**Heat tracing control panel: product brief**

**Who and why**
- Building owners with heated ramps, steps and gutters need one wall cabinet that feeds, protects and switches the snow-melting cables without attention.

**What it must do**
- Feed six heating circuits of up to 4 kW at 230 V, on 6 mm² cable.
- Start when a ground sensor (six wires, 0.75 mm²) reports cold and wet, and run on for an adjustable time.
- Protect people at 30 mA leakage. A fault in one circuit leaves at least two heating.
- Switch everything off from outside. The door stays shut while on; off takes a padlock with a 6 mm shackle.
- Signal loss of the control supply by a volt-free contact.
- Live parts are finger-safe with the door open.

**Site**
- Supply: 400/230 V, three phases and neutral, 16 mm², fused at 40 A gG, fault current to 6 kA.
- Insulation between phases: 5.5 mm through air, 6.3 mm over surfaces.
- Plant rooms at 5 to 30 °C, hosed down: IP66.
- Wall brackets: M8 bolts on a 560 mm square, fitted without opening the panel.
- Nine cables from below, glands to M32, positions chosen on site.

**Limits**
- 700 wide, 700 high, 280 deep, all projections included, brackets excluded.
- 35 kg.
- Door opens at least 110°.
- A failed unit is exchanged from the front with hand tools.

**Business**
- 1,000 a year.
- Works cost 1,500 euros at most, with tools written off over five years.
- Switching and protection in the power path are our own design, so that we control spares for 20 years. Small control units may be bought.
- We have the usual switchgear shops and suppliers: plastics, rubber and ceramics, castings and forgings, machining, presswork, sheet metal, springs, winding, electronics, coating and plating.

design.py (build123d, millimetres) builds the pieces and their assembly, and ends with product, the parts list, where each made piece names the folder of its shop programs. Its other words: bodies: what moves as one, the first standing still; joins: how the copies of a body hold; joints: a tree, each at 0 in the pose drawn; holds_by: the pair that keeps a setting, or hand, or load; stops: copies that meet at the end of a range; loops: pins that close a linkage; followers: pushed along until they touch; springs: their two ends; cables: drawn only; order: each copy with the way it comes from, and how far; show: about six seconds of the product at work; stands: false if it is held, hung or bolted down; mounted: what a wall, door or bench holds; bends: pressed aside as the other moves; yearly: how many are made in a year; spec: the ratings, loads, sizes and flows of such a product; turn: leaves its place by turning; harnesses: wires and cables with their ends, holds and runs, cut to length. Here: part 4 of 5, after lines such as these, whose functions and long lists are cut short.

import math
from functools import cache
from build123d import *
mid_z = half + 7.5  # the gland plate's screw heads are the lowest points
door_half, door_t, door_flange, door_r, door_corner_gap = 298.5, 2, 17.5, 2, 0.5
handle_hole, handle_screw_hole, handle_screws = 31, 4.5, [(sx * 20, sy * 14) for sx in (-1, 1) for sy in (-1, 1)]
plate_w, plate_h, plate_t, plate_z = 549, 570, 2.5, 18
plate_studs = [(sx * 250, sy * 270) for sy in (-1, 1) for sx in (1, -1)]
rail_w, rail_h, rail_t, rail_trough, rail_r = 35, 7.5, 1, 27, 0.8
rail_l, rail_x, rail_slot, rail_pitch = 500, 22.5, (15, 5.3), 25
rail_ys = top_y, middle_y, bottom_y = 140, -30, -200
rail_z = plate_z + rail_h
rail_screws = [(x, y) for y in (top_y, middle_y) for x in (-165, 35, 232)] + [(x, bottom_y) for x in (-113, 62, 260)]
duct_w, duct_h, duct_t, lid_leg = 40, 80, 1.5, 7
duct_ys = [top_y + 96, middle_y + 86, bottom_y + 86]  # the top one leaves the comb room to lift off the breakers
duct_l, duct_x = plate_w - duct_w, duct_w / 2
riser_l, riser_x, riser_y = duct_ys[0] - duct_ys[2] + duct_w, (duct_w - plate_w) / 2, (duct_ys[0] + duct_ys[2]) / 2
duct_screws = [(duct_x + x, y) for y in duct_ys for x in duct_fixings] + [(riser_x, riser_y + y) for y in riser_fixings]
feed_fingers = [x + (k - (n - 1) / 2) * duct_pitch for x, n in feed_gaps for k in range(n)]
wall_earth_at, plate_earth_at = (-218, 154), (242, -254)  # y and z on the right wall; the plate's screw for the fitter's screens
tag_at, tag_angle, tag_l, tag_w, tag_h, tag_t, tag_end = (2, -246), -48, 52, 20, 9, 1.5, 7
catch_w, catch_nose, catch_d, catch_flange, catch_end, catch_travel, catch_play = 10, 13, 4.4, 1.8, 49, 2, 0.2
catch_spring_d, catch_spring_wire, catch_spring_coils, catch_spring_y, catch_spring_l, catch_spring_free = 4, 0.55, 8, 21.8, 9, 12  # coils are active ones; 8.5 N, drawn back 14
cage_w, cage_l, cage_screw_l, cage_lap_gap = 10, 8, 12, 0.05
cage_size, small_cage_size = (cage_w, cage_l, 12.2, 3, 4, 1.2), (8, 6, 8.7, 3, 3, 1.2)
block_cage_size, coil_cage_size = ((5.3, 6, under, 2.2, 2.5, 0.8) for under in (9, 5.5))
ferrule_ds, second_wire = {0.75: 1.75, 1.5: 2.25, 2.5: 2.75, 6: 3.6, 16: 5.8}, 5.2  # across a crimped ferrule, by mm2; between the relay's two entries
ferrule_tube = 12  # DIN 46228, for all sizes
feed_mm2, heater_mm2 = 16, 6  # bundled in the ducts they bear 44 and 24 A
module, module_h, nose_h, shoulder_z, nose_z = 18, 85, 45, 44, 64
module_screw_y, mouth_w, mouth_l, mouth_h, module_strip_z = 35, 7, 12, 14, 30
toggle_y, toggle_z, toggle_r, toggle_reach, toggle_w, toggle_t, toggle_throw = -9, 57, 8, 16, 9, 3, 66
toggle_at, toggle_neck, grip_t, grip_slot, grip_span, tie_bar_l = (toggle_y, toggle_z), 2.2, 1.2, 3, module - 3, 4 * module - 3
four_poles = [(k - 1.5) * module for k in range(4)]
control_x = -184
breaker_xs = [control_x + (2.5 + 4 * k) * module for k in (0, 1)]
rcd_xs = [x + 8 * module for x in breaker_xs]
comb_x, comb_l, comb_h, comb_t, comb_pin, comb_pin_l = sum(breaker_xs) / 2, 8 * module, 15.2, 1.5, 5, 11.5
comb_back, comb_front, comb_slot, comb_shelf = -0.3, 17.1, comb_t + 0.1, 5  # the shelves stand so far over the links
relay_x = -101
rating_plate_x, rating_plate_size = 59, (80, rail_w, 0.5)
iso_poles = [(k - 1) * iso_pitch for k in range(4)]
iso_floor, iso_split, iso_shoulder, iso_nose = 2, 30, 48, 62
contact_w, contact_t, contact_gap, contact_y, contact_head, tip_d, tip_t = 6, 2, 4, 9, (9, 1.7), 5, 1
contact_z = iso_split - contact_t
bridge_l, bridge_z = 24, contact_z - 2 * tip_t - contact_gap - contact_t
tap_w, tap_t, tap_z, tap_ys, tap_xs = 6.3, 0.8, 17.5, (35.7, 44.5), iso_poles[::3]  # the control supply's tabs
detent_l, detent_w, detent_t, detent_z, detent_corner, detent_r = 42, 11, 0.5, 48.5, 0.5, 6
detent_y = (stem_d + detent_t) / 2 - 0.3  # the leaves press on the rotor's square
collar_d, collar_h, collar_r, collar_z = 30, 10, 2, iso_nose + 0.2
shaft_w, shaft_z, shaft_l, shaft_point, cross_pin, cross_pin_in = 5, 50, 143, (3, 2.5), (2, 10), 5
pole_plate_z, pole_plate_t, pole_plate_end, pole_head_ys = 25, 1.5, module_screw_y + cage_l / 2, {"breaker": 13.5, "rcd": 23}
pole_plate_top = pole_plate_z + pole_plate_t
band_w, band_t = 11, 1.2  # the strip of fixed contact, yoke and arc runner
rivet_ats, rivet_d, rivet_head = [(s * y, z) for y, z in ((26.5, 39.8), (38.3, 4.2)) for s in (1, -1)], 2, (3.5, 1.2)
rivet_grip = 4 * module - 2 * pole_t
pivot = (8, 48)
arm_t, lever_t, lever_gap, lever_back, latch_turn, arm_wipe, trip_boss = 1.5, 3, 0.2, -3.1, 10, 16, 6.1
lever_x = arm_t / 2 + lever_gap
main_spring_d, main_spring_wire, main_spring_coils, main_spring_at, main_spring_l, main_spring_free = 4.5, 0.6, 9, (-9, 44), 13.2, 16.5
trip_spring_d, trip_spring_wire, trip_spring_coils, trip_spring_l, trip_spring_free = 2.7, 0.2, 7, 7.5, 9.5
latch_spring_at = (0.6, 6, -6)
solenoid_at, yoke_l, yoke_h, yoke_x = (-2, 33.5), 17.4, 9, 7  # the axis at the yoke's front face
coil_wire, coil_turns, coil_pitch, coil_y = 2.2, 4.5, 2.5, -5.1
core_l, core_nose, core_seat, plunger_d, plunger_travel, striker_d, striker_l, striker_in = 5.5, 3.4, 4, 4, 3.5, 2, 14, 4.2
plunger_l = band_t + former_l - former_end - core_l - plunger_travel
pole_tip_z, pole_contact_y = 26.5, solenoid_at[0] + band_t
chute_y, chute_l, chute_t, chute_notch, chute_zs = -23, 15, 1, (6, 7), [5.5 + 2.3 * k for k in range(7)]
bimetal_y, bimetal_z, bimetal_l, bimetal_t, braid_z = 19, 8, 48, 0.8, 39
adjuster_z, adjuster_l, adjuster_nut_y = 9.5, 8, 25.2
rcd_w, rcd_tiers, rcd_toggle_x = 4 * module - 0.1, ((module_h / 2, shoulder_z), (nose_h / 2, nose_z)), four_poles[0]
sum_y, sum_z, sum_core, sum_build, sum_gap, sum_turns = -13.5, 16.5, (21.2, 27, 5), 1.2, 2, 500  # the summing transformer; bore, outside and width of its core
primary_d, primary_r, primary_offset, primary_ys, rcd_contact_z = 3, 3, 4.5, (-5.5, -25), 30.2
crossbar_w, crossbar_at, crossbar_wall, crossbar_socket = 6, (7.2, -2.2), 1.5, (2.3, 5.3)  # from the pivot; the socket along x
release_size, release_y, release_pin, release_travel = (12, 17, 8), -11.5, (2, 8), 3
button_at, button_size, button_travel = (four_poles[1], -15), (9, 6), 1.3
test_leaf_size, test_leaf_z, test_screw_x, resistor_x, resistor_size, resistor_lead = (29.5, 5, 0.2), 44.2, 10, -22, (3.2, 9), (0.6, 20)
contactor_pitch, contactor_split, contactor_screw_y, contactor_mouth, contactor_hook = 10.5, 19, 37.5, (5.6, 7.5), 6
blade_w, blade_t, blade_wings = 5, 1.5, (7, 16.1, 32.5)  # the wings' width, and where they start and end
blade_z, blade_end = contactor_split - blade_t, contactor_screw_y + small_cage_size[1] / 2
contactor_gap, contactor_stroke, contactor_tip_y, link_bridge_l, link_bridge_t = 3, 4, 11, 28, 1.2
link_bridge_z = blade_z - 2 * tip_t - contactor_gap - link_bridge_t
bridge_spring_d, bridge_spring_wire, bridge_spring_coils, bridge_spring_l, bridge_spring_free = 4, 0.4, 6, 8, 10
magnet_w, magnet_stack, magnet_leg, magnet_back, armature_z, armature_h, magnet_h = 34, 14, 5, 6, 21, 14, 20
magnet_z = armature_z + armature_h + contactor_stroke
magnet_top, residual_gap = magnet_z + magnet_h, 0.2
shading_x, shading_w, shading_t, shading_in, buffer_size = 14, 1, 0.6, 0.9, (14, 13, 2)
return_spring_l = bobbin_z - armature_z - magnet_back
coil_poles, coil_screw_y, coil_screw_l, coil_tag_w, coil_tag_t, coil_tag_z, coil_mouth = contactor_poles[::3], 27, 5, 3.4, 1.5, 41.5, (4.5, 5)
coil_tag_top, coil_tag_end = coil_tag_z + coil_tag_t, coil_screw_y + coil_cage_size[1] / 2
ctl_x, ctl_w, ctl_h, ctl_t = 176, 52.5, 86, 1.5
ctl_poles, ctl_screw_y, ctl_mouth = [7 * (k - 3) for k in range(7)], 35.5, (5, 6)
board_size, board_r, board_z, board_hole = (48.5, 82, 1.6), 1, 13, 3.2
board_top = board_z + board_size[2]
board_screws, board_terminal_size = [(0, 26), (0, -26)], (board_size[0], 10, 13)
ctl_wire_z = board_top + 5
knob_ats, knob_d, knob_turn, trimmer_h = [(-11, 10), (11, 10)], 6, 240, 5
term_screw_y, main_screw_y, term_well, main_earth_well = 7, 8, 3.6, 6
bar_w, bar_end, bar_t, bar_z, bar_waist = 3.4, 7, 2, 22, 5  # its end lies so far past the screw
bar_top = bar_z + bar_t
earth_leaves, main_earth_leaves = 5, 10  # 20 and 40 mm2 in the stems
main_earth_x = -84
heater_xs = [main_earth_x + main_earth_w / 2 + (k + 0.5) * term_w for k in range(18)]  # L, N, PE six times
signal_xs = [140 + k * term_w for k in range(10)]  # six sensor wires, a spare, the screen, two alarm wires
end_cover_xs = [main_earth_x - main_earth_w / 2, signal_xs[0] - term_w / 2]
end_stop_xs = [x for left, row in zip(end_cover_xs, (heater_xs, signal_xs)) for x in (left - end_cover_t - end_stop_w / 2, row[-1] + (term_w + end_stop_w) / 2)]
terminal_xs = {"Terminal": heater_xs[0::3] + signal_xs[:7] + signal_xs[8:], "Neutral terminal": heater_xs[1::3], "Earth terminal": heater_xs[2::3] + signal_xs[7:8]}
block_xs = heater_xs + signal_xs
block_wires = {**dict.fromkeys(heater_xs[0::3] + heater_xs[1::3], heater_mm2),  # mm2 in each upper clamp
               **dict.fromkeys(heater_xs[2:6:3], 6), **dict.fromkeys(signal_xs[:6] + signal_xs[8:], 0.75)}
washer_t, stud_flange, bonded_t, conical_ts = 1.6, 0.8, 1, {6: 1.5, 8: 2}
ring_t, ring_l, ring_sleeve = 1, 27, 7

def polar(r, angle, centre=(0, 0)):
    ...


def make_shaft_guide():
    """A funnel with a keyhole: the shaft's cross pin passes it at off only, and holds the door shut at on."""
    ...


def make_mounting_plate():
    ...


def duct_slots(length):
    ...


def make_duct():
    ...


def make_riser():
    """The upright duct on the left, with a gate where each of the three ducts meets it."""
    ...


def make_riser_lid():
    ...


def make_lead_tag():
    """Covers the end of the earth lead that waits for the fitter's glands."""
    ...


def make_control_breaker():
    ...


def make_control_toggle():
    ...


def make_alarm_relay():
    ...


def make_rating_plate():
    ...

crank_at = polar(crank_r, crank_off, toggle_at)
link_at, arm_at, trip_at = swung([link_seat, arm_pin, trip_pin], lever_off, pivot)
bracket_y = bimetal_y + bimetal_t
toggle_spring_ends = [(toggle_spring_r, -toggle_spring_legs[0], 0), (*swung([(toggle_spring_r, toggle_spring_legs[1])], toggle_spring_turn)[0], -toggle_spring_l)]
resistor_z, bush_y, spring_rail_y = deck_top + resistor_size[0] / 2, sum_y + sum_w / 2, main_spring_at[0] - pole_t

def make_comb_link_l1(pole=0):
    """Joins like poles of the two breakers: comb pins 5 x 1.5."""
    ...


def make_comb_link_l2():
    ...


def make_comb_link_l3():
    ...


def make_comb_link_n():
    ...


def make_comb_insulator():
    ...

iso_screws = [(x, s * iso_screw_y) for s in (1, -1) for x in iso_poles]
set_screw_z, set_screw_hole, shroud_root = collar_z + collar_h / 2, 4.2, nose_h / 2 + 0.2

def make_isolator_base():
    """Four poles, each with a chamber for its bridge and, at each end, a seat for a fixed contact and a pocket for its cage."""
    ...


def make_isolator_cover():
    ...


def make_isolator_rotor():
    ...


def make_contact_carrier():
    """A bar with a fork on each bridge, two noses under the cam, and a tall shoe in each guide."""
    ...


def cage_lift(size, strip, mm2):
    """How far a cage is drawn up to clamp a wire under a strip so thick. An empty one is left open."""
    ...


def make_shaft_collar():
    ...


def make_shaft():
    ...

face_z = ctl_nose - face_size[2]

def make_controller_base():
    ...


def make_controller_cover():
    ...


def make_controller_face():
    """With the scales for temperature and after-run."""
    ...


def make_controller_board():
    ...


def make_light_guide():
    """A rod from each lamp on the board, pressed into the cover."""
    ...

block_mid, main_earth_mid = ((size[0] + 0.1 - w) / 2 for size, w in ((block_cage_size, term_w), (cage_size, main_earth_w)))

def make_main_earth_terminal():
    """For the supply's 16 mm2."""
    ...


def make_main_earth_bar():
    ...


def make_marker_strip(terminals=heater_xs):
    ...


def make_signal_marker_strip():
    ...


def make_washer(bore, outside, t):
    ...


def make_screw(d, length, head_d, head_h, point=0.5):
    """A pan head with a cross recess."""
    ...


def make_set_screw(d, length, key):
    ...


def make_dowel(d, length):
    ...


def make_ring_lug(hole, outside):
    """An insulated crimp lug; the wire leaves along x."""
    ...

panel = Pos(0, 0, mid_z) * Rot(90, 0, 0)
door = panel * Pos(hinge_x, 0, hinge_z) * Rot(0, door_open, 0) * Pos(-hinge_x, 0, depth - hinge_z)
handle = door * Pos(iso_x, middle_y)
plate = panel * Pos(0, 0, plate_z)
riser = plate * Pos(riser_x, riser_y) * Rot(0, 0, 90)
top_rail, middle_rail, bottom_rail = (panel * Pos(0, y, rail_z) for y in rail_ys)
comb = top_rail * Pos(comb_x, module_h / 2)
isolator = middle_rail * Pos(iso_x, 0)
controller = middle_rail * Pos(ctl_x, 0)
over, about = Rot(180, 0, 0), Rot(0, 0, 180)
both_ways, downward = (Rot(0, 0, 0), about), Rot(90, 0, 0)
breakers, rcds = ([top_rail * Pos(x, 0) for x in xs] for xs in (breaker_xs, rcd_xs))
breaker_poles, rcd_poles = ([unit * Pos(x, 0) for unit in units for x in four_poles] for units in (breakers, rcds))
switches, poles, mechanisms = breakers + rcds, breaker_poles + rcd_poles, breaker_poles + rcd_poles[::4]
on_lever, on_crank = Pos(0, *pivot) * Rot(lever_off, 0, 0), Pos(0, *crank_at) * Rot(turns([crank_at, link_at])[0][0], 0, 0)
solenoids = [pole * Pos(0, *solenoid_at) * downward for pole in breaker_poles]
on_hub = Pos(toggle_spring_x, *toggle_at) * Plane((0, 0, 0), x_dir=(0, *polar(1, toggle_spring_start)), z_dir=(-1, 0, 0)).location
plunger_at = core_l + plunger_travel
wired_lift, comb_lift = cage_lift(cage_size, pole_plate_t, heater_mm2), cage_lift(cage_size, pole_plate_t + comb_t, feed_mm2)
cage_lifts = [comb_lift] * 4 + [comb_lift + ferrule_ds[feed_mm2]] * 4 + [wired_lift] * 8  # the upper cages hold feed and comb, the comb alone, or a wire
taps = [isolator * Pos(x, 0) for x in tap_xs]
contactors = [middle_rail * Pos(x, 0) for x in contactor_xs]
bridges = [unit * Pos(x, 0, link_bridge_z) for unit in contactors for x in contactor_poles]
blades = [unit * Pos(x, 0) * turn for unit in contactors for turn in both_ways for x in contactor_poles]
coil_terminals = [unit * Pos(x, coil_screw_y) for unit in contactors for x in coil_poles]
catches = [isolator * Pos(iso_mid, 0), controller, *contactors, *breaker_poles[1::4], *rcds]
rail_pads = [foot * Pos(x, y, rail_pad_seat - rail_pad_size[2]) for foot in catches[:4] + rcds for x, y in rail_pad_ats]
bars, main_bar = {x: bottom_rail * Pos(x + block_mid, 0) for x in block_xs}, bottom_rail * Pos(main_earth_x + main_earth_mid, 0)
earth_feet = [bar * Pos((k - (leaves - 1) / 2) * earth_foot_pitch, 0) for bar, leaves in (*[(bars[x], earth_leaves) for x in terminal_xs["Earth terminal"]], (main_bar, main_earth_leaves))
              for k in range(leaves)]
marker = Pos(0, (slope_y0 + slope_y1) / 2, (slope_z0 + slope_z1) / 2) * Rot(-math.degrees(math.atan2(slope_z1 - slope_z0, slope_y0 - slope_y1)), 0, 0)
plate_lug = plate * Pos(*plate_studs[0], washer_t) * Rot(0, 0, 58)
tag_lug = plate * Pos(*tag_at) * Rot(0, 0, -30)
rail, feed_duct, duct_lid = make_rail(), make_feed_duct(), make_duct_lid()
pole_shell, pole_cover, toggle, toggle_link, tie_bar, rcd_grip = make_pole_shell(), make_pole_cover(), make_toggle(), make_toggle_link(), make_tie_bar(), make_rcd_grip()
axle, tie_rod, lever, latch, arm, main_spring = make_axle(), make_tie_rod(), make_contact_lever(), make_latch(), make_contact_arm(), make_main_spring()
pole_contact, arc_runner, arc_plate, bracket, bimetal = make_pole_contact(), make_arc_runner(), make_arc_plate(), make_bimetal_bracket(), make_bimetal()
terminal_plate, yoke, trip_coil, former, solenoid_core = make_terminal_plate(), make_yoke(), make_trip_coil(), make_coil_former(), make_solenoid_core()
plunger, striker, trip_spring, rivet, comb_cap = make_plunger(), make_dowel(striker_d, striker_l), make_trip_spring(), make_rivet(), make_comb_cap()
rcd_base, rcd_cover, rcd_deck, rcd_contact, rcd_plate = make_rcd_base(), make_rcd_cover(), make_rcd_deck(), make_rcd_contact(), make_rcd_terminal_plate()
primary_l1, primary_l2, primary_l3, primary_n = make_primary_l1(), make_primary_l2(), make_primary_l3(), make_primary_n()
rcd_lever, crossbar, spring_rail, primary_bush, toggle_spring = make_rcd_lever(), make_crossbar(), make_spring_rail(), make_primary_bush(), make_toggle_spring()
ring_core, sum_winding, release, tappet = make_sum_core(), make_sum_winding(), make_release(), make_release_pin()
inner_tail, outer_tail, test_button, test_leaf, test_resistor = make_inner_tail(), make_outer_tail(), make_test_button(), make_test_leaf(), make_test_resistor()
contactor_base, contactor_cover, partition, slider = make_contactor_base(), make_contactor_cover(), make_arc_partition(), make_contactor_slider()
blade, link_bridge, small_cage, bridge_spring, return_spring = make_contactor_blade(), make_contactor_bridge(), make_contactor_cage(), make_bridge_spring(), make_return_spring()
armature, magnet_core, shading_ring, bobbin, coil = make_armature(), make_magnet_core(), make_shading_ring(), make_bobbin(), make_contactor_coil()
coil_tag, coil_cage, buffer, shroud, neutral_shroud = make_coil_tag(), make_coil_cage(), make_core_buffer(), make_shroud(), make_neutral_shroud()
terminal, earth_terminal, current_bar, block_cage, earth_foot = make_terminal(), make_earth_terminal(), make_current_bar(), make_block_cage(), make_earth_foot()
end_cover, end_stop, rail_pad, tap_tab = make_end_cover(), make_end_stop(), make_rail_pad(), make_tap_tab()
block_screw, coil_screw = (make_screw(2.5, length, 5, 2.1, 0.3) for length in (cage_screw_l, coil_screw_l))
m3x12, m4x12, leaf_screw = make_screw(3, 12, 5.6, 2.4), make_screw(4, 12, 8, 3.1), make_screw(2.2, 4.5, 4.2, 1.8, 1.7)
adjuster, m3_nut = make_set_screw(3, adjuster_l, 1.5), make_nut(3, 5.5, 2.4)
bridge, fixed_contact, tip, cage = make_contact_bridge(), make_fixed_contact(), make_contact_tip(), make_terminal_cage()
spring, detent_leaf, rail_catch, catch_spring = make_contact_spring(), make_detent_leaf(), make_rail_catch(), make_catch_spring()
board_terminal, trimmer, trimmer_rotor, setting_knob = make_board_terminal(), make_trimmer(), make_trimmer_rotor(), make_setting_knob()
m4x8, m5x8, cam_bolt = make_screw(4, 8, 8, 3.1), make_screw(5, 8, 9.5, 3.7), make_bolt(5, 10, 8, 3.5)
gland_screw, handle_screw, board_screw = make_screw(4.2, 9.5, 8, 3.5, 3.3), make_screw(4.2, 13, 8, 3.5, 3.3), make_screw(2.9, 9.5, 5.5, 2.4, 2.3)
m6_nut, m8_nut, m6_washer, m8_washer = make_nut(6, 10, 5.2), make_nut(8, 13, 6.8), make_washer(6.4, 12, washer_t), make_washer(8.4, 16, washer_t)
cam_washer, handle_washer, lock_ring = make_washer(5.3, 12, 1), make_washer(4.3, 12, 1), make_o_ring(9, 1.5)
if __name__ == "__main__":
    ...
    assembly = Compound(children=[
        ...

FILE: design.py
        handle * make_shaft_guide(),  # Shaft guide-1
        *[handle * Pos(x, y, -door_t) * over * handle_washer for x, y in handle_screws],  # Handle washer
        *[handle * Pos(x, y, -door_t - 1) * over * handle_screw for x, y in handle_screws],  # Handle screw

        plate * make_mounting_plate(),  # Mounting plate-1
        *[plate * Pos(x, y) * m8_washer for x, y in plate_studs],  # Plate washer
        plate_lug * make_ring_lug(8.4, 15),  # Plate earth lug-1
        plate * Pos(*plate_studs[0], washer_t + ring_t) * make_washer(8.4, 18, conical_ts[8]),  # Plate lock washer-1
        plate * Pos(*plate_studs[0], washer_t + ring_t + conical_ts[8]) * m8_nut,  # Plate nut-1
        *[plate * Pos(x, y, washer_t) * m8_nut for x, y in plate_studs[1:]],  # Plate nut
        *[plate * Pos(rail_x, y) * rail for y in rail_ys],  # DIN rail
        *[plate * Pos(x, y, rail_t) * m5x8 for x, y in rail_screws],  # Rail screw
        *[plate * Pos(duct_x, y) * feed_duct for y in duct_ys[:2]],  # Feed duct
        plate * Pos(duct_x, duct_ys[2]) * make_duct(),  # Duct-1
        *[plate * Pos(duct_x, y) * duct_lid for y in duct_ys],  # Duct lid
        riser * make_riser(),  # Riser duct-1
        riser * make_riser_lid(),  # Riser lid-1
        *[plate * Pos(x, y, duct_t) * m5x8 for x, y in duct_screws],  # Duct screw
        tag_lug * make_ring_lug(5.3, 10),  # Gland earth lug-1
        plate * Pos(*tag_at) * Rot(0, 0, tag_angle) * make_lead_tag(),  # Lead tag-1
        plate * Pos(*tag_at, tag_h) * make_screw(5, 12, 9.5, 3.7),  # Tag screw-1
        plate * Pos(*plate_earth_at) * cam_washer,  # Screen washer-1
        plate * Pos(*plate_earth_at, 1) * m5x8,  # Screen screw-1

        top_rail * Pos(control_x, 0) * make_control_breaker(),  # Control breaker-1
        top_rail * Pos(control_x, 0) * make_control_toggle(),  # Control toggle-1
        comb * make_comb_insulator(),  # Comb insulator-1
        comb * make_comb_link_l1(),  # Comb link L1-1
        comb * make_comb_link_l2(),  # Comb link L2-1
        comb * make_comb_link_l3(),  # Comb link L3-1
        comb * make_comb_link_n(),  # Comb link N-1
        *[comb * Pos(0, 0, (comb_back + comb_front) / 2) * Rot(0, a, 0) * Pos(comb_l / 2, 0) * comb_cap for a in (0, 180)],  # Comb cap
        middle_rail * Pos(relay_x, 0) * make_alarm_relay(),  # Alarm relay-1
        middle_rail * Pos(rating_plate_x, 0) * make_rating_plate(),  # Rating plate-1

        isolator * make_isolator_base(),  # Isolator base-1
        isolator * make_isolator_cover(),  # Isolator cover-1
        isolator * make_isolator_rotor(),  # Isolator rotor-1
        isolator * make_contact_carrier(),  # Contact carrier-1
        *[isolator * Pos(x, 0, iso_floor) * spring for x in iso_poles],  # Contact spring
        *[isolator * Pos(x, 0, bridge_z) * bridge for x in iso_poles],  # Contact bridge
        *[isolator * Pos(x, 0, contact_z) * turn * fixed_contact for turn in both_ways for x in iso_poles],  # Fixed contact
        *[isolator * Pos(x, s * contact_y, z) * tip for z in (contact_z - tip_t, bridge_z + contact_t) for s in (1, -1) for x in iso_poles],  # Contact tip
        *[isolator * Pos(x, y, iso_split + (y > 0) * cage_lift(cage_size, contact_t + tap_t * (x in tap_xs), feed_mm2)) * cage for x, y in iso_screws],  # Terminal cage
        *[isolator * Pos(x, y, iso_split + cage_screw_l) * m4x12 for x, y in iso_screws],  # Terminal screw
        *[place * tap_tab for place in taps],  # Tap tab
        *[isolator * Pos(0, s * detent_y, detent_z) * detent_leaf for s in (1, -1)],  # Detent leaf
        *[isolator * turn * shroud for turn in both_ways],  # Shroud
        *[isolator * Pos(iso_poles[-1], 0) * turn * neutral_shroud for turn in both_ways],  # Neutral shroud
        isolator * Pos(0, 0, collar_z) * make_shaft_collar(),  # Shaft collar-1
        isolator * Pos(0, -shaft_w / 2 - 12, set_screw_z) * Rot(90, 0, 0) * make_set_screw(4, 12, 2),  # Set screw-1
        isolator * Pos(0, 0, shaft_z) * make_shaft(),  # Shaft-1
        isolator * Pos(-cross_pin[1] / 2, 0, shaft_z + shaft_l - cross_pin_in) * Rot(0, 90, 0) * make_dowel(*cross_pin),  # Cross pin-1

        *[pole * pole_shell for pole in breaker_poles],  # Pole shell
        *[pole * pole_cover for pole in breaker_poles],  # Pole cover
        *[unit * Pos(-rivet_grip / 2, *at) * Rot(0, -90, 0) * rivet for unit in breakers for at in rivet_ats],  # Pole rivet
        *[pole * toggle for pole in breaker_poles],  # Toggle
        *[unit * tie_bar for unit in breakers],  # Tie bar
        *[unit * Pos(0, *at) * axle for at in (toggle_at, pivot) for unit in switches],  # Axle
        *[unit * Pos(0, *at) * tie_rod for at, units in ((arm_at, switches), (trip_at, breakers)) for unit in units],  # Tie rod
        *[pole * on_crank * toggle_link for pole in mechanisms],  # Toggle link
        *[pole * on_hub * toggle_spring for pole in mechanisms],  # Toggle spring
        *[pole * on_lever * lever for pole in breaker_poles],  # Contact lever
        *[pole * on_lever * arm for pole in poles],  # Contact arm
        *[pole * on_lever * latch for pole in mechanisms],  # Latch
        *[pole * on_lever * Pos(*latch_spring_at) * trip_spring for pole in mechanisms],  # Trip spring
        *[pole * Pos(0, *main_spring_at) * Rot(-90, 0, 0) * main_spring for pole in poles],  # Main spring
        *[pole * pole_contact for pole in breaker_poles],  # Pole contact
        *[pole * Pos(0, pole_contact_y + tip_t, pole_tip_z) * downward * tip for pole in poles],  # Contact tip
        *[pole * arc_runner for pole in breaker_poles],  # Arc runner
        *[pole * Pos(0, chute_y, z) * arc_plate for pole in breaker_poles for z in chute_zs],  # Arc plate
        *[pole * bracket for pole in breaker_poles],  # Bimetal bracket
        *[pole * Pos(0, bimetal_y, bimetal_z) * bimetal for pole in breaker_poles],  # Bimetal
        *[pole * Pos(0, bracket_y + pole_plate_t + adjuster_l, adjuster_z) * Rot(-90, 0, 0) * adjuster for pole in breaker_poles],  # Adjusting screw
        *[pole * Pos(0, adjuster_nut_y + 1.2, adjuster_z) * downward * m3_nut for pole in breaker_poles],  # Adjusting nut
        *[pole * Pos(0, *solenoid_at) * yoke for pole in breaker_poles],  # Yoke
        *[place * Pos(0, 0, solenoid_at[0] - coil_y) * trip_coil for place in solenoids],  # Trip coil
        *[place * Pos(0, 0, band_t) * former for place in solenoids],  # Coil former
        *[place * solenoid_core for place in solenoids],  # Solenoid core
        *[place * Pos(0, 0, plunger_at) * plunger for place in solenoids],  # Plunger
        *[place * Pos(0, 0, plunger_at + striker_in - striker_l) * striker for place in solenoids],  # Striker
        *[place * Pos(0, 0, core_l - core_seat) * trip_spring for place in solenoids],  # Trip spring
        *[pole * about * Pos(0, 0, pole_plate_z) * terminal_plate for pole in breaker_poles],  # Terminal plate
        *[pole * Pos(0, module_screw_y, pole_plate_top + lift) * cage for pole, lift in zip(poles, cage_lifts)],  # Terminal cage
        *[pole * Pos(0, -module_screw_y, pole_plate_top + wired_lift) * cage for pole in poles],  # Terminal cage
        *[pole * Pos(0, s * module_screw_y, pole_plate_top + cage_screw_l) * m4x12 for s in (1, -1) for pole in poles],  # Terminal screw

        *[unit * rcd_base for unit in rcds],  # RCD base
        *[unit * rcd_cover for unit in rcds],  # RCD cover
        *[unit * rcd_deck for unit in rcds],  # RCD deck
        *[pole * on_lever * rcd_lever for pole in rcd_poles],  # RCD lever
        *[unit * on_lever * Pos(0, *crossbar_at) * crossbar for unit in rcds],  # Crossbar
        *[unit * spring_rail for unit in rcds],  # Spring rail
        *[unit * primary_bush for unit in rcds],  # Primary bush
        *[unit * Pos(rcd_toggle_x, 0) * toggle for unit in rcds],  # RCD toggle
        *[unit * Pos(rcd_toggle_x, *toggle_at) * Rot(toggle_throw / 2, 0, 0) * rcd_grip for unit in rcds],  # RCD grip
        *[pole * rcd_contact for pole in rcd_poles],  # RCD contact
        *[pole * turn * Pos(0, 0, pole_plate_z) * rcd_plate for turn in both_ways for pole in rcd_poles],  # RCD terminal plate
        *[unit * primary_l1 for unit in rcds],  # Primary L1
        *[unit * primary_l2 for unit in rcds],  # Primary L2
        *[unit * primary_l3 for unit in rcds],  # Primary L3
        *[unit * primary_n for unit in rcds],  # Primary N
        *[unit * Pos(0, primary_ys[1]) * turn * inner_tail for unit in rcds for turn in both_ways],  # Inner tail
        *[unit * Pos(0, primary_ys[1]) * turn * outer_tail for unit in rcds for turn in both_ways],  # Outer tail
        *[unit * Pos(0, sum_y + sum_core[2] / 2, sum_z) * downward * ring_core for unit in rcds],  # Sum core
        *[unit * Pos(0, sum_y + sum_core[2] / 2, sum_z) * downward * sum_winding for unit in rcds],  # Sum winding
        *[unit * Pos(rcd_toggle_x, 0) * release for unit in rcds],  # Release
        *[unit * Pos(rcd_toggle_x, 0) * tappet for unit in rcds],  # Release pin
        *[unit * Pos(*button_at) * test_button for unit in rcds],  # Test button
        *[unit * Pos(test_screw_x, button_at[1], test_leaf_z) * test_leaf for unit in rcds],  # Test leaf
        *[unit * Pos(test_screw_x, button_at[1], test_leaf_z + test_leaf_size[2]) * leaf_screw for unit in rcds],  # Leaf screw
        *[unit * Pos(resistor_x, button_at[1], resistor_z) * test_resistor for unit in rcds],  # Test resistor

        *[unit * contactor_base for unit in contactors],  # Contactor base
        *[unit * contactor_cover for unit in contactors],  # Contactor cover
        *[unit * turn * partition for turn in both_ways for unit in contactors],  # Arc partition
        *[unit * slider for unit in contactors],  # Contactor slider
        *[place * link_bridge for place in bridges],  # Contactor bridge
        *[place * Pos(0, 0, -bridge_spring_l) * bridge_spring for place in bridges],  # Bridge spring
        *[place * Pos(0, 0, blade_z) * blade for place in blades],  # Contactor blade
        *[place * Pos(0, contactor_tip_y, z) * tip for z in (blade_z - tip_t, link_bridge_z + link_bridge_t) for place in blades],  # Contact tip
        *[place * Pos(0, contactor_screw_y, contactor_split + cage_lift(small_cage_size, blade_t, heater_mm2)) * small_cage for place in blades],  # Contactor cage
        *[place * Pos(0, contactor_screw_y, contactor_split + cage_screw_l) * m3x12 for place in blades],  # Contactor screw
        *[unit * armature for unit in contactors],  # Armature
        *[unit * Pos(0, 0, armature_z + magnet_back) * return_spring for unit in contactors],  # Return spring
        *[unit * bobbin for unit in contactors],  # Bobbin
        *[unit * coil for unit in contactors],  # Contactor coil
        *[unit * magnet_core for unit in contactors],  # Magnet core
        *[unit * turn * Pos((shading_x + magnet_w / 2) / 2, 0, magnet_z + shading_in - shading_t) * shading_ring for unit in contactors for turn in both_ways],  # Shading ring
        *[unit * Pos(0, 0, magnet_top) * buffer for unit in contactors],  # Core buffer
        *[place * Pos(0, 0, coil_tag_z + coil_tag_t / 2) * Rot(0, 180 * k, 0) * coil_tag for k, place in enumerate(coil_terminals, 1)],  # Coil tag
        *[place * Pos(0, 0, coil_tag_top + cage_lift(coil_cage_size, coil_tag_t, 1.5)) * coil_cage for place in coil_terminals],  # Coil cage
        *[place * Pos(0, 0, coil_tag_top + coil_screw_l) * coil_screw for place in coil_terminals],  # Coil screw

        controller * make_controller_base(),  # Controller base-1
        controller * make_controller_cover(),  # Controller cover-1
        controller * Pos(0, 0, face_z) * make_controller_face(),  # Controller face-1
        controller * Pos(0, 0, board_z) * make_controller_board(),  # Controller board-1
        *[controller * Pos(x, y, board_top) * board_screw for x, y in board_screws],  # Board screw
        *[controller * turn * Pos(0, ctl_screw_y, board_top) * board_terminal for turn in both_ways],  # Board terminal
        *[controller * Pos(x, y, board_top) * trimmer for x, y in knob_ats],  # Trimmer
        *[controller * Pos(x, y, board_top) * trimmer_rotor for x, y in knob_ats],  # Trimmer rotor
        *[controller * Pos(x, y, board_top) * setting_knob for x, y in knob_ats],  # Setting knob
        controller * make_light_guide(),  # Light guide-1
        *[place * rail_catch for place in catches],  # Rail catch
        *[place * Pos(0, -catch_spring_y, -catch_d / 2) * Rot(90, 0, 0) * catch_spring for place in catches],  # Catch spring
        *[place * rail_pad for place in rail_pads],  # Rail pad

        bottom_rail * Pos(main_earth_x, 0) * make_main_earth_terminal(),  # Main earth terminal-1
        main_bar * Pos(0, 0, bar_z) * make_main_earth_bar(),  # Main earth bar-1
        *[main_bar * Pos(0, s * main_screw_y, bar_top + (s > 0) * cage_lift(cage_size, bar_t, 6)) * cage for s in (1, -1)],  # Terminal cage
        *[main_bar * Pos(0, s * main_screw_y, bar_top + cage_screw_l) * m4x12 for s in (1, -1)],  # Terminal screw
        *[bottom_rail * Pos(x, 0) * terminal for x in terminal_xs["Terminal"]],  # Terminal
        *[bottom_rail * Pos(x, 0) * terminal for x in terminal_xs["Neutral terminal"]],  # Neutral terminal
        *[bottom_rail * Pos(x, 0) * earth_terminal for x in terminal_xs["Earth terminal"]],  # Earth terminal
        *[bar * Pos(0, 0, bar_z) * current_bar for bar in bars.values()],  # Current bar
        *[bar * Pos(0, term_screw_y, bar_top + cage_lift(block_cage_size, bar_t, block_wires.get(x))) * block_cage for x, bar in bars.items()],  # Block cage
        *[bar * Pos(0, -term_screw_y, bar_top) * block_cage for bar in bars.values()],  # Block cage
        *[bar * Pos(0, s * term_screw_y, bar_top + cage_screw_l) * block_screw for s in (1, -1) for bar in bars.values()],  # Block screw
        *[place * earth_foot for place in earth_feet],  # Earth foot

        *[bottom_rail * Pos(x, 0) * end_cover for x in end_cover_xs],  # End cover
        *[bottom_rail * Pos(x, 0) * end_stop for x in end_stop_xs],  # End stop
        bottom_rail * Pos((heater_xs[0] + heater_xs[-1]) / 2, 0) * marker * make_marker_strip(),  # Marker strip-1
        bottom_rail * Pos((signal_xs[0] + signal_xs[-1]) / 2, 0) * marker * make_signal_marker_strip(),  # Signal marker strip-1
    ])


def spot(frame, x=0, y=0, z=0):
    return [round(v, 3) for v in (frame * Pos(x, y, z)).position]


def way(frame, x=0, y=0, z=0):
    return [round(v, 6) for v in (frame * Pos(x, y, z)).position - frame.position]


def copies(name, count, first=1):
    return [f"{name}-{k}" for k in range(first, first + count)]


def made(name, material, finish, **more):
    return {name: {"folder": name.lower().replace(" ", "_"), "material": material, "finish": finish, **more}}


def bought(name, what, finish=None, material=None, grams=None, **more):
    given = {"bought": what, "finish": finish, "material": material, "grams": grams, **more}
    return {name: {key: value for key, value in given.items() if value is not None}}


def put(names, direction=None, travel=40):
    names = [names] if isinstance(names, str) else names
    return {"put": names, "from": direction, "travel": travel} if direction else {"put": names}


def group(name, *steps):
    return {"group": name, "steps": list(steps)}


FRONT, BACK, UP, DOWN, LEFT, RIGHT = [0, -1, 0], [0, 1, 0], [0, 0, 1], [0, 0, -1], [-1, 0, 0], [1, 0, 0]
OUTSIDE, INSIDE = way(door, z=1), way(door, z=-1)
ducts = ["Feed duct-1", "Feed duct-2", "Duct-1"]
phases = [("L1", "black"), ("L2", "black"), ("L3", "black"), ("N", "blue")]
comb_links = [f"Comb link {net}-1" for net, _ in phases]

# Switchgear
# Poles 1 to 8 are the breakers', 9 to 16 the RCDs'. Cages, screws and tips are counted on from the isolator's.

TOP, BOTTOM = 1, -1
BRAZED = "solder"  # silver brazed between electrodes, not in a furnace
WOUND = "glue"  # wound on and varnished
switch_names, contactor_names = {1: "breaker 1", 2: "breaker 2", 3: "rcd 1", 4: "rcd 2"}, {1: "contactor 1", 2: "contactor 2"}
catch_names = {k: f"{name} catch" for k, name in enumerate(("isolator", "controller", *contactor_names.values(), *switch_names.values()), 1)}
catch_bases = dict(enumerate(("Isolator base-1", "Controller base-1", *copies("Contactor base", 2), "Pole shell-2", "Pole shell-6", *copies("RCD base", 2)), 1))
catch_rails = {k: "DIN rail-2" if k <= 4 else "DIN rail-1" for k in catch_names}
catch_pads = {k: copies("Rail pad", 2, 2 * n + 1) for n, k in enumerate(k for k, name in catch_names.items() if "breaker" not in name)}
catch_steps = {k: [{"put": [f"Rail catch-{k}"], "path": [[0, 0, 8], [0, 20, 0]]}, put([f"Catch spring-{k}", *catch_pads.get(k, [])], BACK)] for k in catch_names}
TOGGLE_OUT = way(top_rail, 0, *polar(1, 90 + toggle_throw / 2))
gear = {"bodies": {}, **{key: [] for key in ("joins", "joints", "stops", "loops", "followers", "springs", "cables", "order")}}


def pole_cage(pole, side, piece="cage"):
    return f"Terminal {piece}-{pole + (8 if side == TOP else 24)}"


def moving(name, members, kind, on, at, axis, span, stops=(), **more):
    """A body of the switchgear with its joint, and the two copies that meet at each of its stops."""
    gear["bodies"][name] = members
    gear["joints"].append({"name": name, "type": kind, "on": on, "moves": name, "at": at, "axis": axis, **({"range": span} if span else {}), **more})
    gear["stops"] += [{"joint": name, "at": value, "between": pair} for value, *pair in stops]


def sprung(copy, frame, start, end, length):
    """A coil spring along the frame's z, between two bodies."""
    gear["springs"].append({"copy": copy, "from": [start, spot(frame)], "to": [end, spot(frame, z=length)]})


def bonded(a, b, reached=True):
    """A smooth press fit. Where its end can be reached, a drop of wicking adhesive secures it."""
    return [[a, b, how] for how in ("press", "glue")[:1 + reached]]


def switch_mechanism(unit, handles, latches, case):
    """Toggle, links, levers, latches and contact arms of a breaker or RCD."""
    name, frame, own = switch_names[unit], switches[unit - 1], range(4 * unit - 3, 4 * unit + 1)
    levers, latch, trip_rod = f"{name} levers", f"{name} latch", [f"Tie rod-{4 + unit}"] * (len(latches) > 1)
    plates, bars = (copies("Contact lever", 4, own[0]), []) if unit <= 2 else (copies("RCD lever", 4, own[0] - 8), [f"Crossbar-{unit - 2}"])
    moving(name, handles, "hinge", "cabinet", spot(frame, 0, *toggle_at), LEFT, [0, toggle_throw], [(0, [*bars, f"Tie rod-{unit}"][0], case), (toggle_throw, handles[0], case)])
    moving(levers, [f"Tie rod-{unit}", *plates, *bars], "hinge", "cabinet", spot(frame, 0, *pivot), LEFT, None)
    moving(latch, [*trip_rod, *[f"Latch-{m}" for m in latches]], "hinge", levers, spot(frame, 0, *pivot), RIGHT, [0, latch_turn],
           [(0, f"Latch-{latches[0]}", plates[0]), (latch_turn, f"Latch-{latches[0]}", f"Contact arm-{own[0]}")])
    gear["joins"] += [[handles[-1], toggle, "press" if unit <= 2 else "weld"] for toggle in handles[:-1]]
    gear["joins"] += [*bonded(f"Axle-{unit}", case), *bonded(f"Axle-{4 + unit}", case)]  # a breaker's axles sit tight in all its eight halves
    for m in latches:
        place = mechanisms[m - 1]
        moving(f"link {m}", [f"Toggle link-{m}"], "hinge", name, spot(place, 0, *crank_at), RIGHT, None)
        gear["loops"].append({"between": [f"link {m}", levers], "at": spot(place, lever_x + lever_t / 2, *link_at), "axis": RIGHT})  # a seat that lets go on a trip
        gear["joins"] += [join for rod in trip_rod for join in bonded(rod, f"Latch-{m}", m == latches[0])]
        sprung(f"Trip spring-{m}", place * on_lever * Pos(*latch_spring_at), latch, levers, trip_spring_l)
        gear["springs"].append({"copy": f"Toggle spring-{m}", **{key: [body, spot(place * on_hub, *end)] for key, body, end in zip(("from", "to"), ("cabinet", name), toggle_spring_ends)}})
    for p, plate in zip(own, plates):
        place, arm = poles[p - 1], f"Contact arm-{p}"
        moving(f"arm {p}", [arm], "hinge", levers, spot(place, 0, *arm_at), RIGHT, [0, arm_wipe], [(0, arm, f"Axle-{4 + unit}")])
        gear["followers"].append({"joint": f"arm {p}", "between": [arm, f"Contact tip-{16 + p}"], "toward": -1})
        gear["joins"] += bonded(f"Tie rod-{unit}", plate, p == own[-1]) + [join for bar in bars for join in bonded(bar, plate)]
        sprung(f"Main spring-{p}", place * Pos(0, *main_spring_at) * Rot(-90, 0, 0), "cabinet", f"arm {p}", main_spring_l)
        start, lead, end, out = ((0.3, -20), (0.8, 0.6), (bimetal_y, braid_z), UP) if unit <= 2 else ((2.9, -14.5), (0.6, -0.8), (25, pole_plate_top), BACK)
        gear["cables"].append({"d": 2.2, "finish": "copper",
                               "through": [[f"arm {p}", spot(place * on_lever, 0, *start), way(place * on_lever, 0, *lead)], ["cabinet", spot(place, 0, *end), out]]})


def hooked(name):
    """Hung on the top rail's upper lip, and swung in until its catch snaps."""
    return {"put": [name], "turn": {"at": spot(top_rail, 0, rail_w / 2), "axis": LEFT, "angle": 9}, "path": [[0, 0.3, 2.2], [0, -90, 0]]}


def caged(pole, side):
    return [put(pole_cage(pole, side), UP if side == TOP else DOWN, 20), put(pole_cage(pole, side, "screw"), FRONT, 20)]


def breaker_pole(p):
    place, plates = solenoids[p - 1], copies("Arc plate", len(chute_zs), len(chute_zs) * (p - 1) + 1)
    moving(f"plunger {p}", [f"Plunger-{p}", f"Striker-{p}"], "slide", "cabinet", spot(place, z=plunger_at + plunger_l / 2), UP, [0, plunger_travel],
           [(0, f"Plunger-{p}", f"Coil former-{p}"), (plunger_travel, f"Plunger-{p}", f"Solenoid core-{p}")])
    sprung(f"Trip spring-{10 + p}", place * Pos(0, 0, core_l - core_seat), "cabinet", f"plunger {p}", trip_spring_l)
    gear["joins"] += [[f"Contact tip-{16 + p}", f"Pole contact-{p}", BRAZED], *bonded(f"Striker-{p}", f"Plunger-{p}"), *[[f"{a}-{p}", f"{b}-{p}", how] for a, b, how in (
        ("Bimetal", "Bimetal bracket", BRAZED), ("Arc runner", "Bimetal", BRAZED), ("Pole contact", "Yoke", BRAZED),
        ("Trip coil", "Pole contact", "weld"), ("Trip coil", "Terminal plate", "weld"), ("Solenoid core", "Coil former", "press"),
        ("Adjusting screw", "Adjusting nut", "glue"))]]  # sealed with lacquer once the trip is set
    gear["order"] += [
        group(f"plunger {p}", put(f"Plunger-{p}"), put(f"Striker-{p}", UP, 10)),
        group(f"tube {p}", put(f"Coil former-{p}"), put(f"@plunger {p}", UP, 25), put(f"Trip spring-{10 + p}", UP, 20), put(f"Solenoid core-{p}", UP, 10)),
        group(f"solenoid {p}", put(f"Pole contact-{p}"), put(f"Contact tip-{16 + p}", UP, 10), put(f"Yoke-{p}", FRONT, 10), put(f"Trip coil-{p}", FRONT, 20),
              put(f"@tube {p}", DOWN, 25), put(f"Terminal plate-{p}", LEFT, 20), *caged(p, BOTTOM)),
        group(f"bimetal {p}", put(f"Bimetal bracket-{p}"), put(f"Bimetal-{p}", DOWN, 10), put(f"Arc runner-{p}", DOWN, 10), *caged(p, TOP)),
        group(f"adjuster {p}", put(f"Adjusting nut-{p}"), put(f"Adjusting screw-{p}", UP, 10)),
        group(f"pole {p}", put(f"Pole shell-{p}"), *[put(name, LEFT, 20) for name in (f"@solenoid {p}", f"@bimetal {p}", f"@adjuster {p}", plates)])]


def breaker(n):
    own = range(4 * n - 3, 4 * n + 1)
    switch_mechanism(n, [*copies("Toggle", 4, own[0]), f"Tie bar-{n}"], own, f"Pole shell-{own[0]}")
    for p in own:
        breaker_pole(p)
    stack = []  # built up on the rods, pole by pole: the springs go into the open pole once its pieces are pinned
    for p in own[::-1]:
        first = p == own[-1]
        stack += [f"@pole {p}", *[[f"Axle-{n}", f"Axle-{4 + n}"]] * first, f"Toggle link-{p}", f"Toggle-{p}", f"Contact lever-{p}", *[f"Tie rod-{n}"] * first, f"Contact arm-{p}",
                  f"Latch-{p}", *[f"Tie rod-{4 + n}"] * first, *[f"{piece}-{p}" for piece in ("Trip spring", "Main spring", "Toggle spring", "Pole cover")]]
    gear["order"].append(group(f"breaker {n}", put(stack[0]), *[put(name, LEFT, 75) for name in (*stack[1:], copies("Pole rivet", 4, own[0]), f"Tie bar-{n}")], *catch_steps[4 + n]))


def rcd(n):
    frame, own, m, base, cover, deck = rcds[n - 1], range(4 * n + 5, 4 * n + 9), 8 + n, f"RCD base-{n}", f"RCD cover-{n}", f"RCD deck-{n}"
    primaries, uppers, lowers = [f"Primary {net}-{n}" for net, _ in phases], copies("RCD terminal plate", 4, own[0] - 8), copies("RCD terminal plate", 4, own[0])
    tails = [f"{kind} tail-{2 * n - k}" for kind, k in (("Outer", 0), ("Inner", 0), ("Inner", 1), ("Outer", 1))]
    contacts, tips, button = copies("RCD contact", 4, own[0] - 8), copies("Contact tip", 4, 16 + own[0]), f"Test button-{n}"
    switch_mechanism(2 + n, [f"RCD toggle-{n}", f"RCD grip-{n}"], [m], cover)
    moving(f"release {n}", [f"Release pin-{n}"], "slide", "cabinet", spot(frame, rcd_toggle_x, *solenoid_at), UP, [0, release_travel], after={f"rcd {n}": toggle_throw})
    gear["followers"].append({"joint": f"rcd {n} latch", "between": [f"Latch-{m}", f"Release pin-{n}"], "toward": -1})
    moving(f"test {n}", [button], "slide", "cabinet", spot(frame, *button_at, nose_z), BACK, [0, button_travel], [(0, button, cover), (button_travel, button, deck)])
    gear["joins"] += [[cover, base, "weld"], [deck, base, "weld"], [f"Spring rail-{n}", cover, "weld"], [f"Sum core-{n}", f"Sum winding-{n}", WOUND],
                      [f"Sum winding-{n}", f"Primary bush-{n}", "glue"], [f"Primary bush-{n}", base, "glue"],
                      [f"Release-{n}", deck, "glue"], [f"Test resistor-{n}", deck, "glue"], *[[*pair, BRAZED] for pair in zip(tips, contacts)],
                      *[[*pair, "weld"] for pair in (*zip(primaries, contacts), *zip(primaries, tails), *zip(tails, lowers))]]
    gear["order"] += [
        *[group(f"primary {p}", put(contact), put(tip, UP, 10), put(primary, BACK, 15)) for p, contact, tip, primary in zip(own, contacts, tips, primaries)],
        *[group(f"tail {p}", put(plate), put(tail, BACK, 10), *caged(p, BOTTOM)) for p, plate, tail in zip(own, lowers, tails)],
        group(f"transformer {n}", put(f"Sum core-{n}"), {"put": [f"Sum winding-{n}"], "in_place": "wound"}, put(f"Primary bush-{n}", UP, 20),
              *[put(f"@primary {p}", UP, 20) for p in own], *[put(f"@tail {p}", DOWN, 20) for p in own]),
        *[group(f"terminal {p}", put(plate), *caged(p, TOP)) for p, plate in zip(own, uppers)],
        group(f"deck {n}", put(deck), put([f"Release-{n}", f"Release pin-{n}"], BACK, 10), *[put(f"{piece}-{n}", FRONT, 10) for piece in ("Test resistor", "Test leaf", "Leaf screw")]),
        group(f"levers {n}", put(f"Tie rod-{2 + n}"), *[put(name, RIGHT, 70) for p in own for name in (f"Contact arm-{p}", f"RCD lever-{p - 8}")],
              put(f"Crossbar-{n}", RIGHT, 70), put(f"Toggle link-{m}", RIGHT, 9), put(f"Latch-{m}", LEFT, 15), put(f"Trip spring-{m}", UP, 10),
              put(f"RCD toggle-{n}", LEFT, 15), put(f"Toggle spring-{m}", LEFT, 15)),
        group(f"rcd front {n}", put(cover), put(button, BACK),
              {"put": [f"@levers {n}"], "turn": {"at": spot(frame, 0, -nose_h / 2, toggle_z - 4), "axis": LEFT, "angle": 7}, "path": [[0, 6, 2], [0, 45, 0]]},
              put([f"Axle-{2 + n}", f"Axle-{6 + n}"], LEFT, 75), put(f"Spring rail-{n}", BACK), {"put": copies("Main spring", 4, own[0]), "path": [[0, 0, -1.8], [0, 30, 0]]}),
        group(f"rcd {n}", put(base), put(f"@transformer {n}", FRONT, 45), *[put(f"@terminal {p}", FRONT) for p in own], put(f"@deck {n}", FRONT, 20),
              put(f"@rcd front {n}", FRONT), put(f"RCD grip-{n}", TOGGLE_OUT, 10), *catch_steps[6 + n])]


def contactor(n):
    name, frame, base, slider, armature, core = contactor_names[n], contactors[n - 1], *[f"{piece}-{n}" for piece in ("Contactor base", "Contactor slider", "Armature", "Magnet core")]
    own, ends, halves = range(4 * n - 3, 4 * n + 1), range(8 * n - 7, 8 * n + 1), [f"Arc partition-{k}" for k in (n, 2 + n)]
    rings, tags, coil_ends = copies("Shading ring", 2, 2 * n - 1), copies("Coil tag", 2, 2 * n - 1), (2 * n - 1, 2 * n)
    moving(name, [slider, armature], "slide", "cabinet", spot(frame, z=link_bridge_z), FRONT, [0, contactor_stroke], [(0, slider, base), (contactor_stroke, armature, core)])
    sprung(f"Return spring-{n}", frame * Pos(0, 0, armature_z + magnet_back), name, "cabinet", return_spring_l)
    for k, b in zip(own, ends):
        body, bridge, tips = f"{name} bridge {k}", f"Contactor bridge-{k}", [f"Contact tip-{48 + b}", f"Contact tip-{52 + b}"]
        moving(body, [bridge, *tips], "slide", name, spot(bridges[k - 1]), BACK, [0, contactor_stroke - contactor_gap], [(0, bridge, slider)])
        gear["followers"].append({"joint": body, "between": [tips[0], f"Contact tip-{32 + b}"], "toward": -1})
        gear["joins"] += [[tip, bridge, BRAZED] for tip in tips]
        gear["order"].append(group(body, put(bridge), put(tips, FRONT, 10)))
        sprung(f"Bridge spring-{k}", bridges[k - 1] * Pos(0, 0, -bridge_spring_l), name, body, bridge_spring_l)
    gear["joins"] += [*[[f"Contact tip-{32 + b}", f"Contactor blade-{b}", BRAZED] for b in ends], *[[part, base, "weld"] for part in (*halves, f"Contactor cover-{n}")],
                      [slider, armature, "press"], [f"Contactor coil-{n}", f"Bobbin-{n}", WOUND], *bonded(rings[0], core), *bonded(rings[1], core),
                      *[[tag, f"Contactor coil-{n}", "solder"] for tag in tags]]
    gear["order"] += [
        *[group(f"blade {b}", put(f"Contactor blade-{b}"), put(f"Contact tip-{32 + b}", BACK, 10), put(f"Contactor cage-{b}", UP if b in ends[:4] else DOWN, 10),
                put(f"Contactor screw-{b}", FRONT, 10)) for b in ends],
        group(f"slider {n}", put(slider), put(armature, DOWN, 20), *[{"put": [f"@{name} bridge {k}"], "path": [[0, 2, 0], [0, 0, 30]]} for k in own],
              {"put": copies("Bridge spring", 4, own[0]), "from": UP, "travel": 20}),
        *[group(f"coil end {k}", put(f"Coil tag-{k}"), put(f"Coil cage-{k}", UP, 10), put(f"Coil screw-{k}", FRONT, 10)) for k in coil_ends],
        group(f"core {n}", put(core), put(rings, BACK, 10)),
        group(f"magnet {n}", put(f"Bobbin-{n}"), {"put": [f"Contactor coil-{n}"], "in_place": "wound"}, put(f"@core {n}", FRONT, 25)),
        group(name, put(base), *[put(part, FRONT, 70) for part in (f"@slider {n}", *[f"@blade {b}" for b in ends], halves, f"Return spring-{n}")],
              put(f"@magnet {n}", LEFT), *[put(part, FRONT, 70) for part in (f"Core buffer-{n}", *[f"@coil end {k}" for k in coil_ends], f"Contactor cover-{n}")],
              *catch_steps[2 + n])]


def terminal_block(housing, bar, cages, screws, feet):
    """The bar takes its earth feet (laser welded, then tinned with it), cages and screws, and goes into the housing from the open side."""
    gear["joins"] += [[foot, bar, "weld"] for foot in feet] + [[name, "DIN rail-3", "snap"] for name in feet or [housing]]
    gear["order"] += [group(f"{bar} set", put(bar), *[put(foot, BACK, 5) for foot in feet], put(cages[0], UP, 10), put(cages[1], DOWN, 10), put(screws, FRONT, 15)),
                      group(f"{housing} block", put(housing), put(f"@{bar} set", LEFT, 15))]


for number in (1, 2):
    breaker(number), rcd(number), contactor(number)
housings = {x: f"{kind}-{k}" for kind, xs in terminal_xs.items() for k, x in enumerate(xs, 1)}
block_feet = {x: copies("Earth foot", earth_leaves, earth_leaves * k + 1) for k, x in enumerate(terminal_xs["Earth terminal"])}
terminal_block("Main earth terminal-1", "Main earth bar-1", copies("Terminal cage", 2, 41), copies("Terminal screw", 2, 41),
               copies("Earth foot", len(earth_feet))[-main_earth_leaves:])
for k, x in enumerate(block_xs, 1):
    terminal_block(housings[x], f"Current bar-{k}", *[[f"Block {piece}-{k}", f"Block {piece}-{k + len(block_xs)}"] for piece in ("cage", "screw")], block_feet.get(x, []))

# Wiring
# Supply 400/230 V, 40 A, on the isolator's lower terminals. Isolator > comb > two breakers > RCDs > contactors > six heaters of 20 A.
# Control 230 V, 6 A, from the control breaker to the alarm relay, the controller and, through its relay, both contactor coils.
# The short 2.5 mm2 tap to the control breaker bears 82,000 A2s; the supply's 40 A gG fuse lets 9,000 through.

ferrule_l, ferrule_in, marker_l, receptacle_l = 5, 3.5, 28, 12
term_collar = term_screw_y - 1.5 + ferrule_tube  # in a terminal the ferrule runs on past the screw
lanes = [(dy, plate_z + z) for z in (22, 46, 16, 52, 10, 58, 64, 70) for dy in (0, 7.5, -6)]  # places across a duct
lanes_taken, slots_taken = [], []


def mouth(copy, row, x, side, collar, z):
    """A wire's end in a device on one of the three rails; the ferrule's collar starts so far from the rail's middle."""
    return {"copy": copy, "x": x, "y": rail_ys[row] + side * collar, "z": rail_z + z, "side": side, "duct": row + (side == BOTTOM)}


def clamped(strip_z, mm2, second=False):
    """The axis of a ferrule that is drawn up under a strip; a second wire lies behind the first."""
    return strip_z - ferrule_ds[mm2] / 2 - second * second_wire


def pole_mouth_of(pole, side, mm2=heater_mm2, collar=pole_plate_end):
    return mouth(pole_cage(pole, side), 0, [*breaker_xs, *rcd_xs][(pole - 1) // 4] + four_poles[(pole - 1) % 4], side, collar, clamped(pole_plate_z, mm2))


def module_mouth(copy, row, x, side, mm2, second=False):
    return mouth(copy, row, x, side, module_h / 2 - ferrule_in, clamped(module_strip_z, mm2, second))


def terminal_mouth(x):
    return mouth(f"Current bar-{block_xs.index(x) + 1}", 2, x + block_mid, TOP, term_collar, clamped(bar_z, block_wires[x]))


def controller_mouth(k, side):
    return mouth("Board terminal-1" if side == TOP else "Board terminal-2", 1, ctl_x + ctl_poles[k], side, ctl_h / 2 - ferrule_in, ctl_wire_z)


def ferrule(end):
    return {"on": end["copy"], "by": end.get("by", "ferrule"), "at": spot(panel, end["x"], end["y"], end["z"]), "out": [0, 0, end["side"]], "row": RIGHT}


def into_duct(end, mm2):
    """From the end of the wire's marker to the nearest slot of its duct."""
    x, y, z, side = end["x"], end["y"], end["z"], end["side"]
    slots = [f + s for f in feed_fingers for s in (-3, 0, 3)] if mm2 > 6 else [duct_x + s for s in duct_slots(duct_l)]
    slot, gate, level = min(slots, key=lambda s: abs(s - x + end.get("lean", 0.8))), duct_ys[end["duct"]] - side * (duct_w / 2 + 1.5), z
    while any(math.dist((slot, gate, level), taken) < 4.5 for taken in slots_taken):
        level += 1
    slots_taken.append((slot, gate, level))
    marker_end = [(x, y + side * (ferrule_l + marker_l), z)] if abs(gate - y) > 1.5 * marker_l else []
    return [*marker_end, (slot, gate, level)]


def free_lane(spans, thick=False):
    lane = next(lane for lane in lanes if (lane[0] >= 0 or not thick) and not any(
        lane == other and duct == where and min(xs) < max(others) and min(others) < max(xs) for duct, xs in spans for other, where, others in lanes_taken))
    lanes_taken.extend((lane, duct, xs) for duct, xs in spans)
    return lane


def dressed(start, points, end, mm2):
    """A run bent by hand along the points, its length less what the bends cut off."""
    length, radius = sum(math.dist(a, b) for a, b in zip(points, points[1:])), 5 * math.sqrt(mm2) + 1
    for a, b, c in zip(points, points[1:], points[2:]):
        turn = math.radians((Vector(b) - Vector(a)).get_angle(Vector(c) - Vector(b)))
        length -= radius * (2 * math.tan(turn / 2) - turn)
    return {"via": [start, round(length + 0.5, 1), *[spot(panel, *p) for p in points[1:-1]], end], "dressed": True}


def marked(name, ends, runs, wires, **more_ends):
    """A harness with a ferrule and a yellow marker at each of these ends."""
    markers = [{"via": [key, round(math.hypot(1.1 * (x - end["x"]), abs(y - end["y"]) - end.get("length", ferrule_l), 1.1 * (z - end["z"])), 1), f"{key} marker"], "cover": "yellow sleeve"}
               for key, (end, (x, y, z)) in ends.items()]
    return {"name": name, "after": "Plate nut-1", "ends": {key: ferrule(end) for key, (end, _) in ends.items()} | more_ends,
            "holds": {f"{key} marker": {"at": spot(panel, *at), "along": [0, 0, end["side"]]} for key, (end, at) in ends.items()}, "runs": markers + runs, "wires": wires}


def duct_wire(name, net, a, b, mm2, colour, amps):
    """One wire through the ducts."""
    first, last = (into_duct(end, mm2) for end in (a, b))
    (x0, _, z0), (x1, _, z1) = first[-1], last[-1]
    y0, y1, ramp = duct_ys[a["duct"]], duct_ys[b["duct"]], 35
    if a["duct"] != b["duct"]:
        dy, z = free_lane([(a["duct"], (riser_x, x0)), (b["duct"], (riser_x, x1))], mm2 == feed_mm2)
        between = [(x0, y0 + dy, z0), (x0 - ramp, y0 + dy, z), (riser_x - dy, y0 + dy, z), (riser_x - dy, y1 + dy, z), (x1 - ramp, y1 + dy, z), (x1, y1 + dy, z1)]
    elif abs(x1 - x0) > 2.5 * ramp:
        dy, z = free_lane([(a["duct"], (x0, x1))])
        ramp = math.copysign(ramp, x1 - x0)
        between = [(x0, y0 + dy, z0), (x0 + ramp, y0 + dy, z), (x1 - ramp, y0 + dy, z), (x1, y0 + dy, z1)]
    elif a["side"] == b["side"]:
        between = [(x0, y0 + 4 * a["side"], z0), (x1, y1 + 4 * a["side"], z1)]
    else:
        between = [(x0, y0 - 8 * a["side"], z0), (x1, y1 - 8 * b["side"], z1)]
    duct = "Riser duct-1" if x0 + x1 - 2 * riser_x < 1.2 * abs(y1 - y0) else ducts[a["duct"]]
    run = dressed("a marker", [*first, *between, *last[::-1]], "b marker", mm2) | {"in": duct}
    return marked(name, {"a": (a, first[0]), "b": (b, last[0])}, [run], [[net, "a.1", "b.1", f"{mm2} mm2 {colour}", amps]])


def neutral_set(n, feed, outlets, side):
    """A contactor's neutral and its three heaters', joined in a closed-end crimp on the duct's floor: each clamp takes one wire."""
    ends, y, z = dict(zip("abcd", (feed, *outlets))), duct_ys[2], plate_z + 11
    joint, ways = (outlets[1]["x"] + side * 85, y, z), {key: into_duct(end, heater_mm2) for key, end in ends.items()}
    runs = []
    for (key, points), dy in zip(ways.items(), (-2.5, 7.5 - 5 * side, 7.5, 7.5 + 5 * side)):
        x, _, level = points[-1]
        runs.append(dressed(f"{key} marker", [*points, (x, y + dy, level), (x + side * 35, y + dy, z), joint], "crimp", heater_mm2) | {"in": ducts[2]})
    return marked(f"Heaters {n} N", {key: (end, ways[key][0]) for key, end in ends.items()}, runs, [[f"K{n}N", f"{key}.1", "crimp.1", f"{heater_mm2} mm2 blue", 20] for key in ends],
                  crimp={"by": "splice", "at": spot(panel, *joint), "along": [side, 0, 0]})


def ring(stud, lug, frame, thread=6):
    return {"on": stud, "drawn": lug, "by": f"ring M{thread}", "at": spot(frame, ring_l, 0, ring_sleeve / 2), "out": way(frame, x=1), "row": way(frame, z=1)}


def earth_lead(name, start, z, hanging, end, mostly_in=True):
    """From an earth terminal along the bottom duct and out of its open end."""
    first = into_duct(start, 6)
    (x, _, z0), y, at = first[-1], duct_ys[2] + 12, end["at"]
    points = [(start["x"], start["y"] + ferrule_l, start["z"]), *first, (x, y, z0), (x + 50, y, z), (earth_drop_x, y, z), *hanging, (at[0], at[2] - mid_z, -at[1])]
    return {"name": name, "after": "Plate nut-1", "ends": {"a": ferrule(start), "b": end}, "runs": [dressed("a", points, "b", 6) | ({"in": ducts[2]} if mostly_in else {})],
            "wires": [["PE", "a.1", "b.1", "6 mm2 green-yellow"]]}


def rcd_lead(n, name, net, start, points, end, length):
    """A thin wire inside an RCD, soldered at both ends."""
    frame = rcds[n - 1]
    return {"name": f"RCD {n} {name}", "after": f"@deck {n}", "runs": [["a", length, *[spot(frame, *p) for p in points], "b"]], "wires": [[net, "a.1", "b.1", "AWG28 PTFE red", 0.05]],
            "ends": {key: {"on": copy, "by": "solder", "at": spot(frame, *at), "out": out} for key, (copy, at, out) in (("a", start), ("b", end))}}
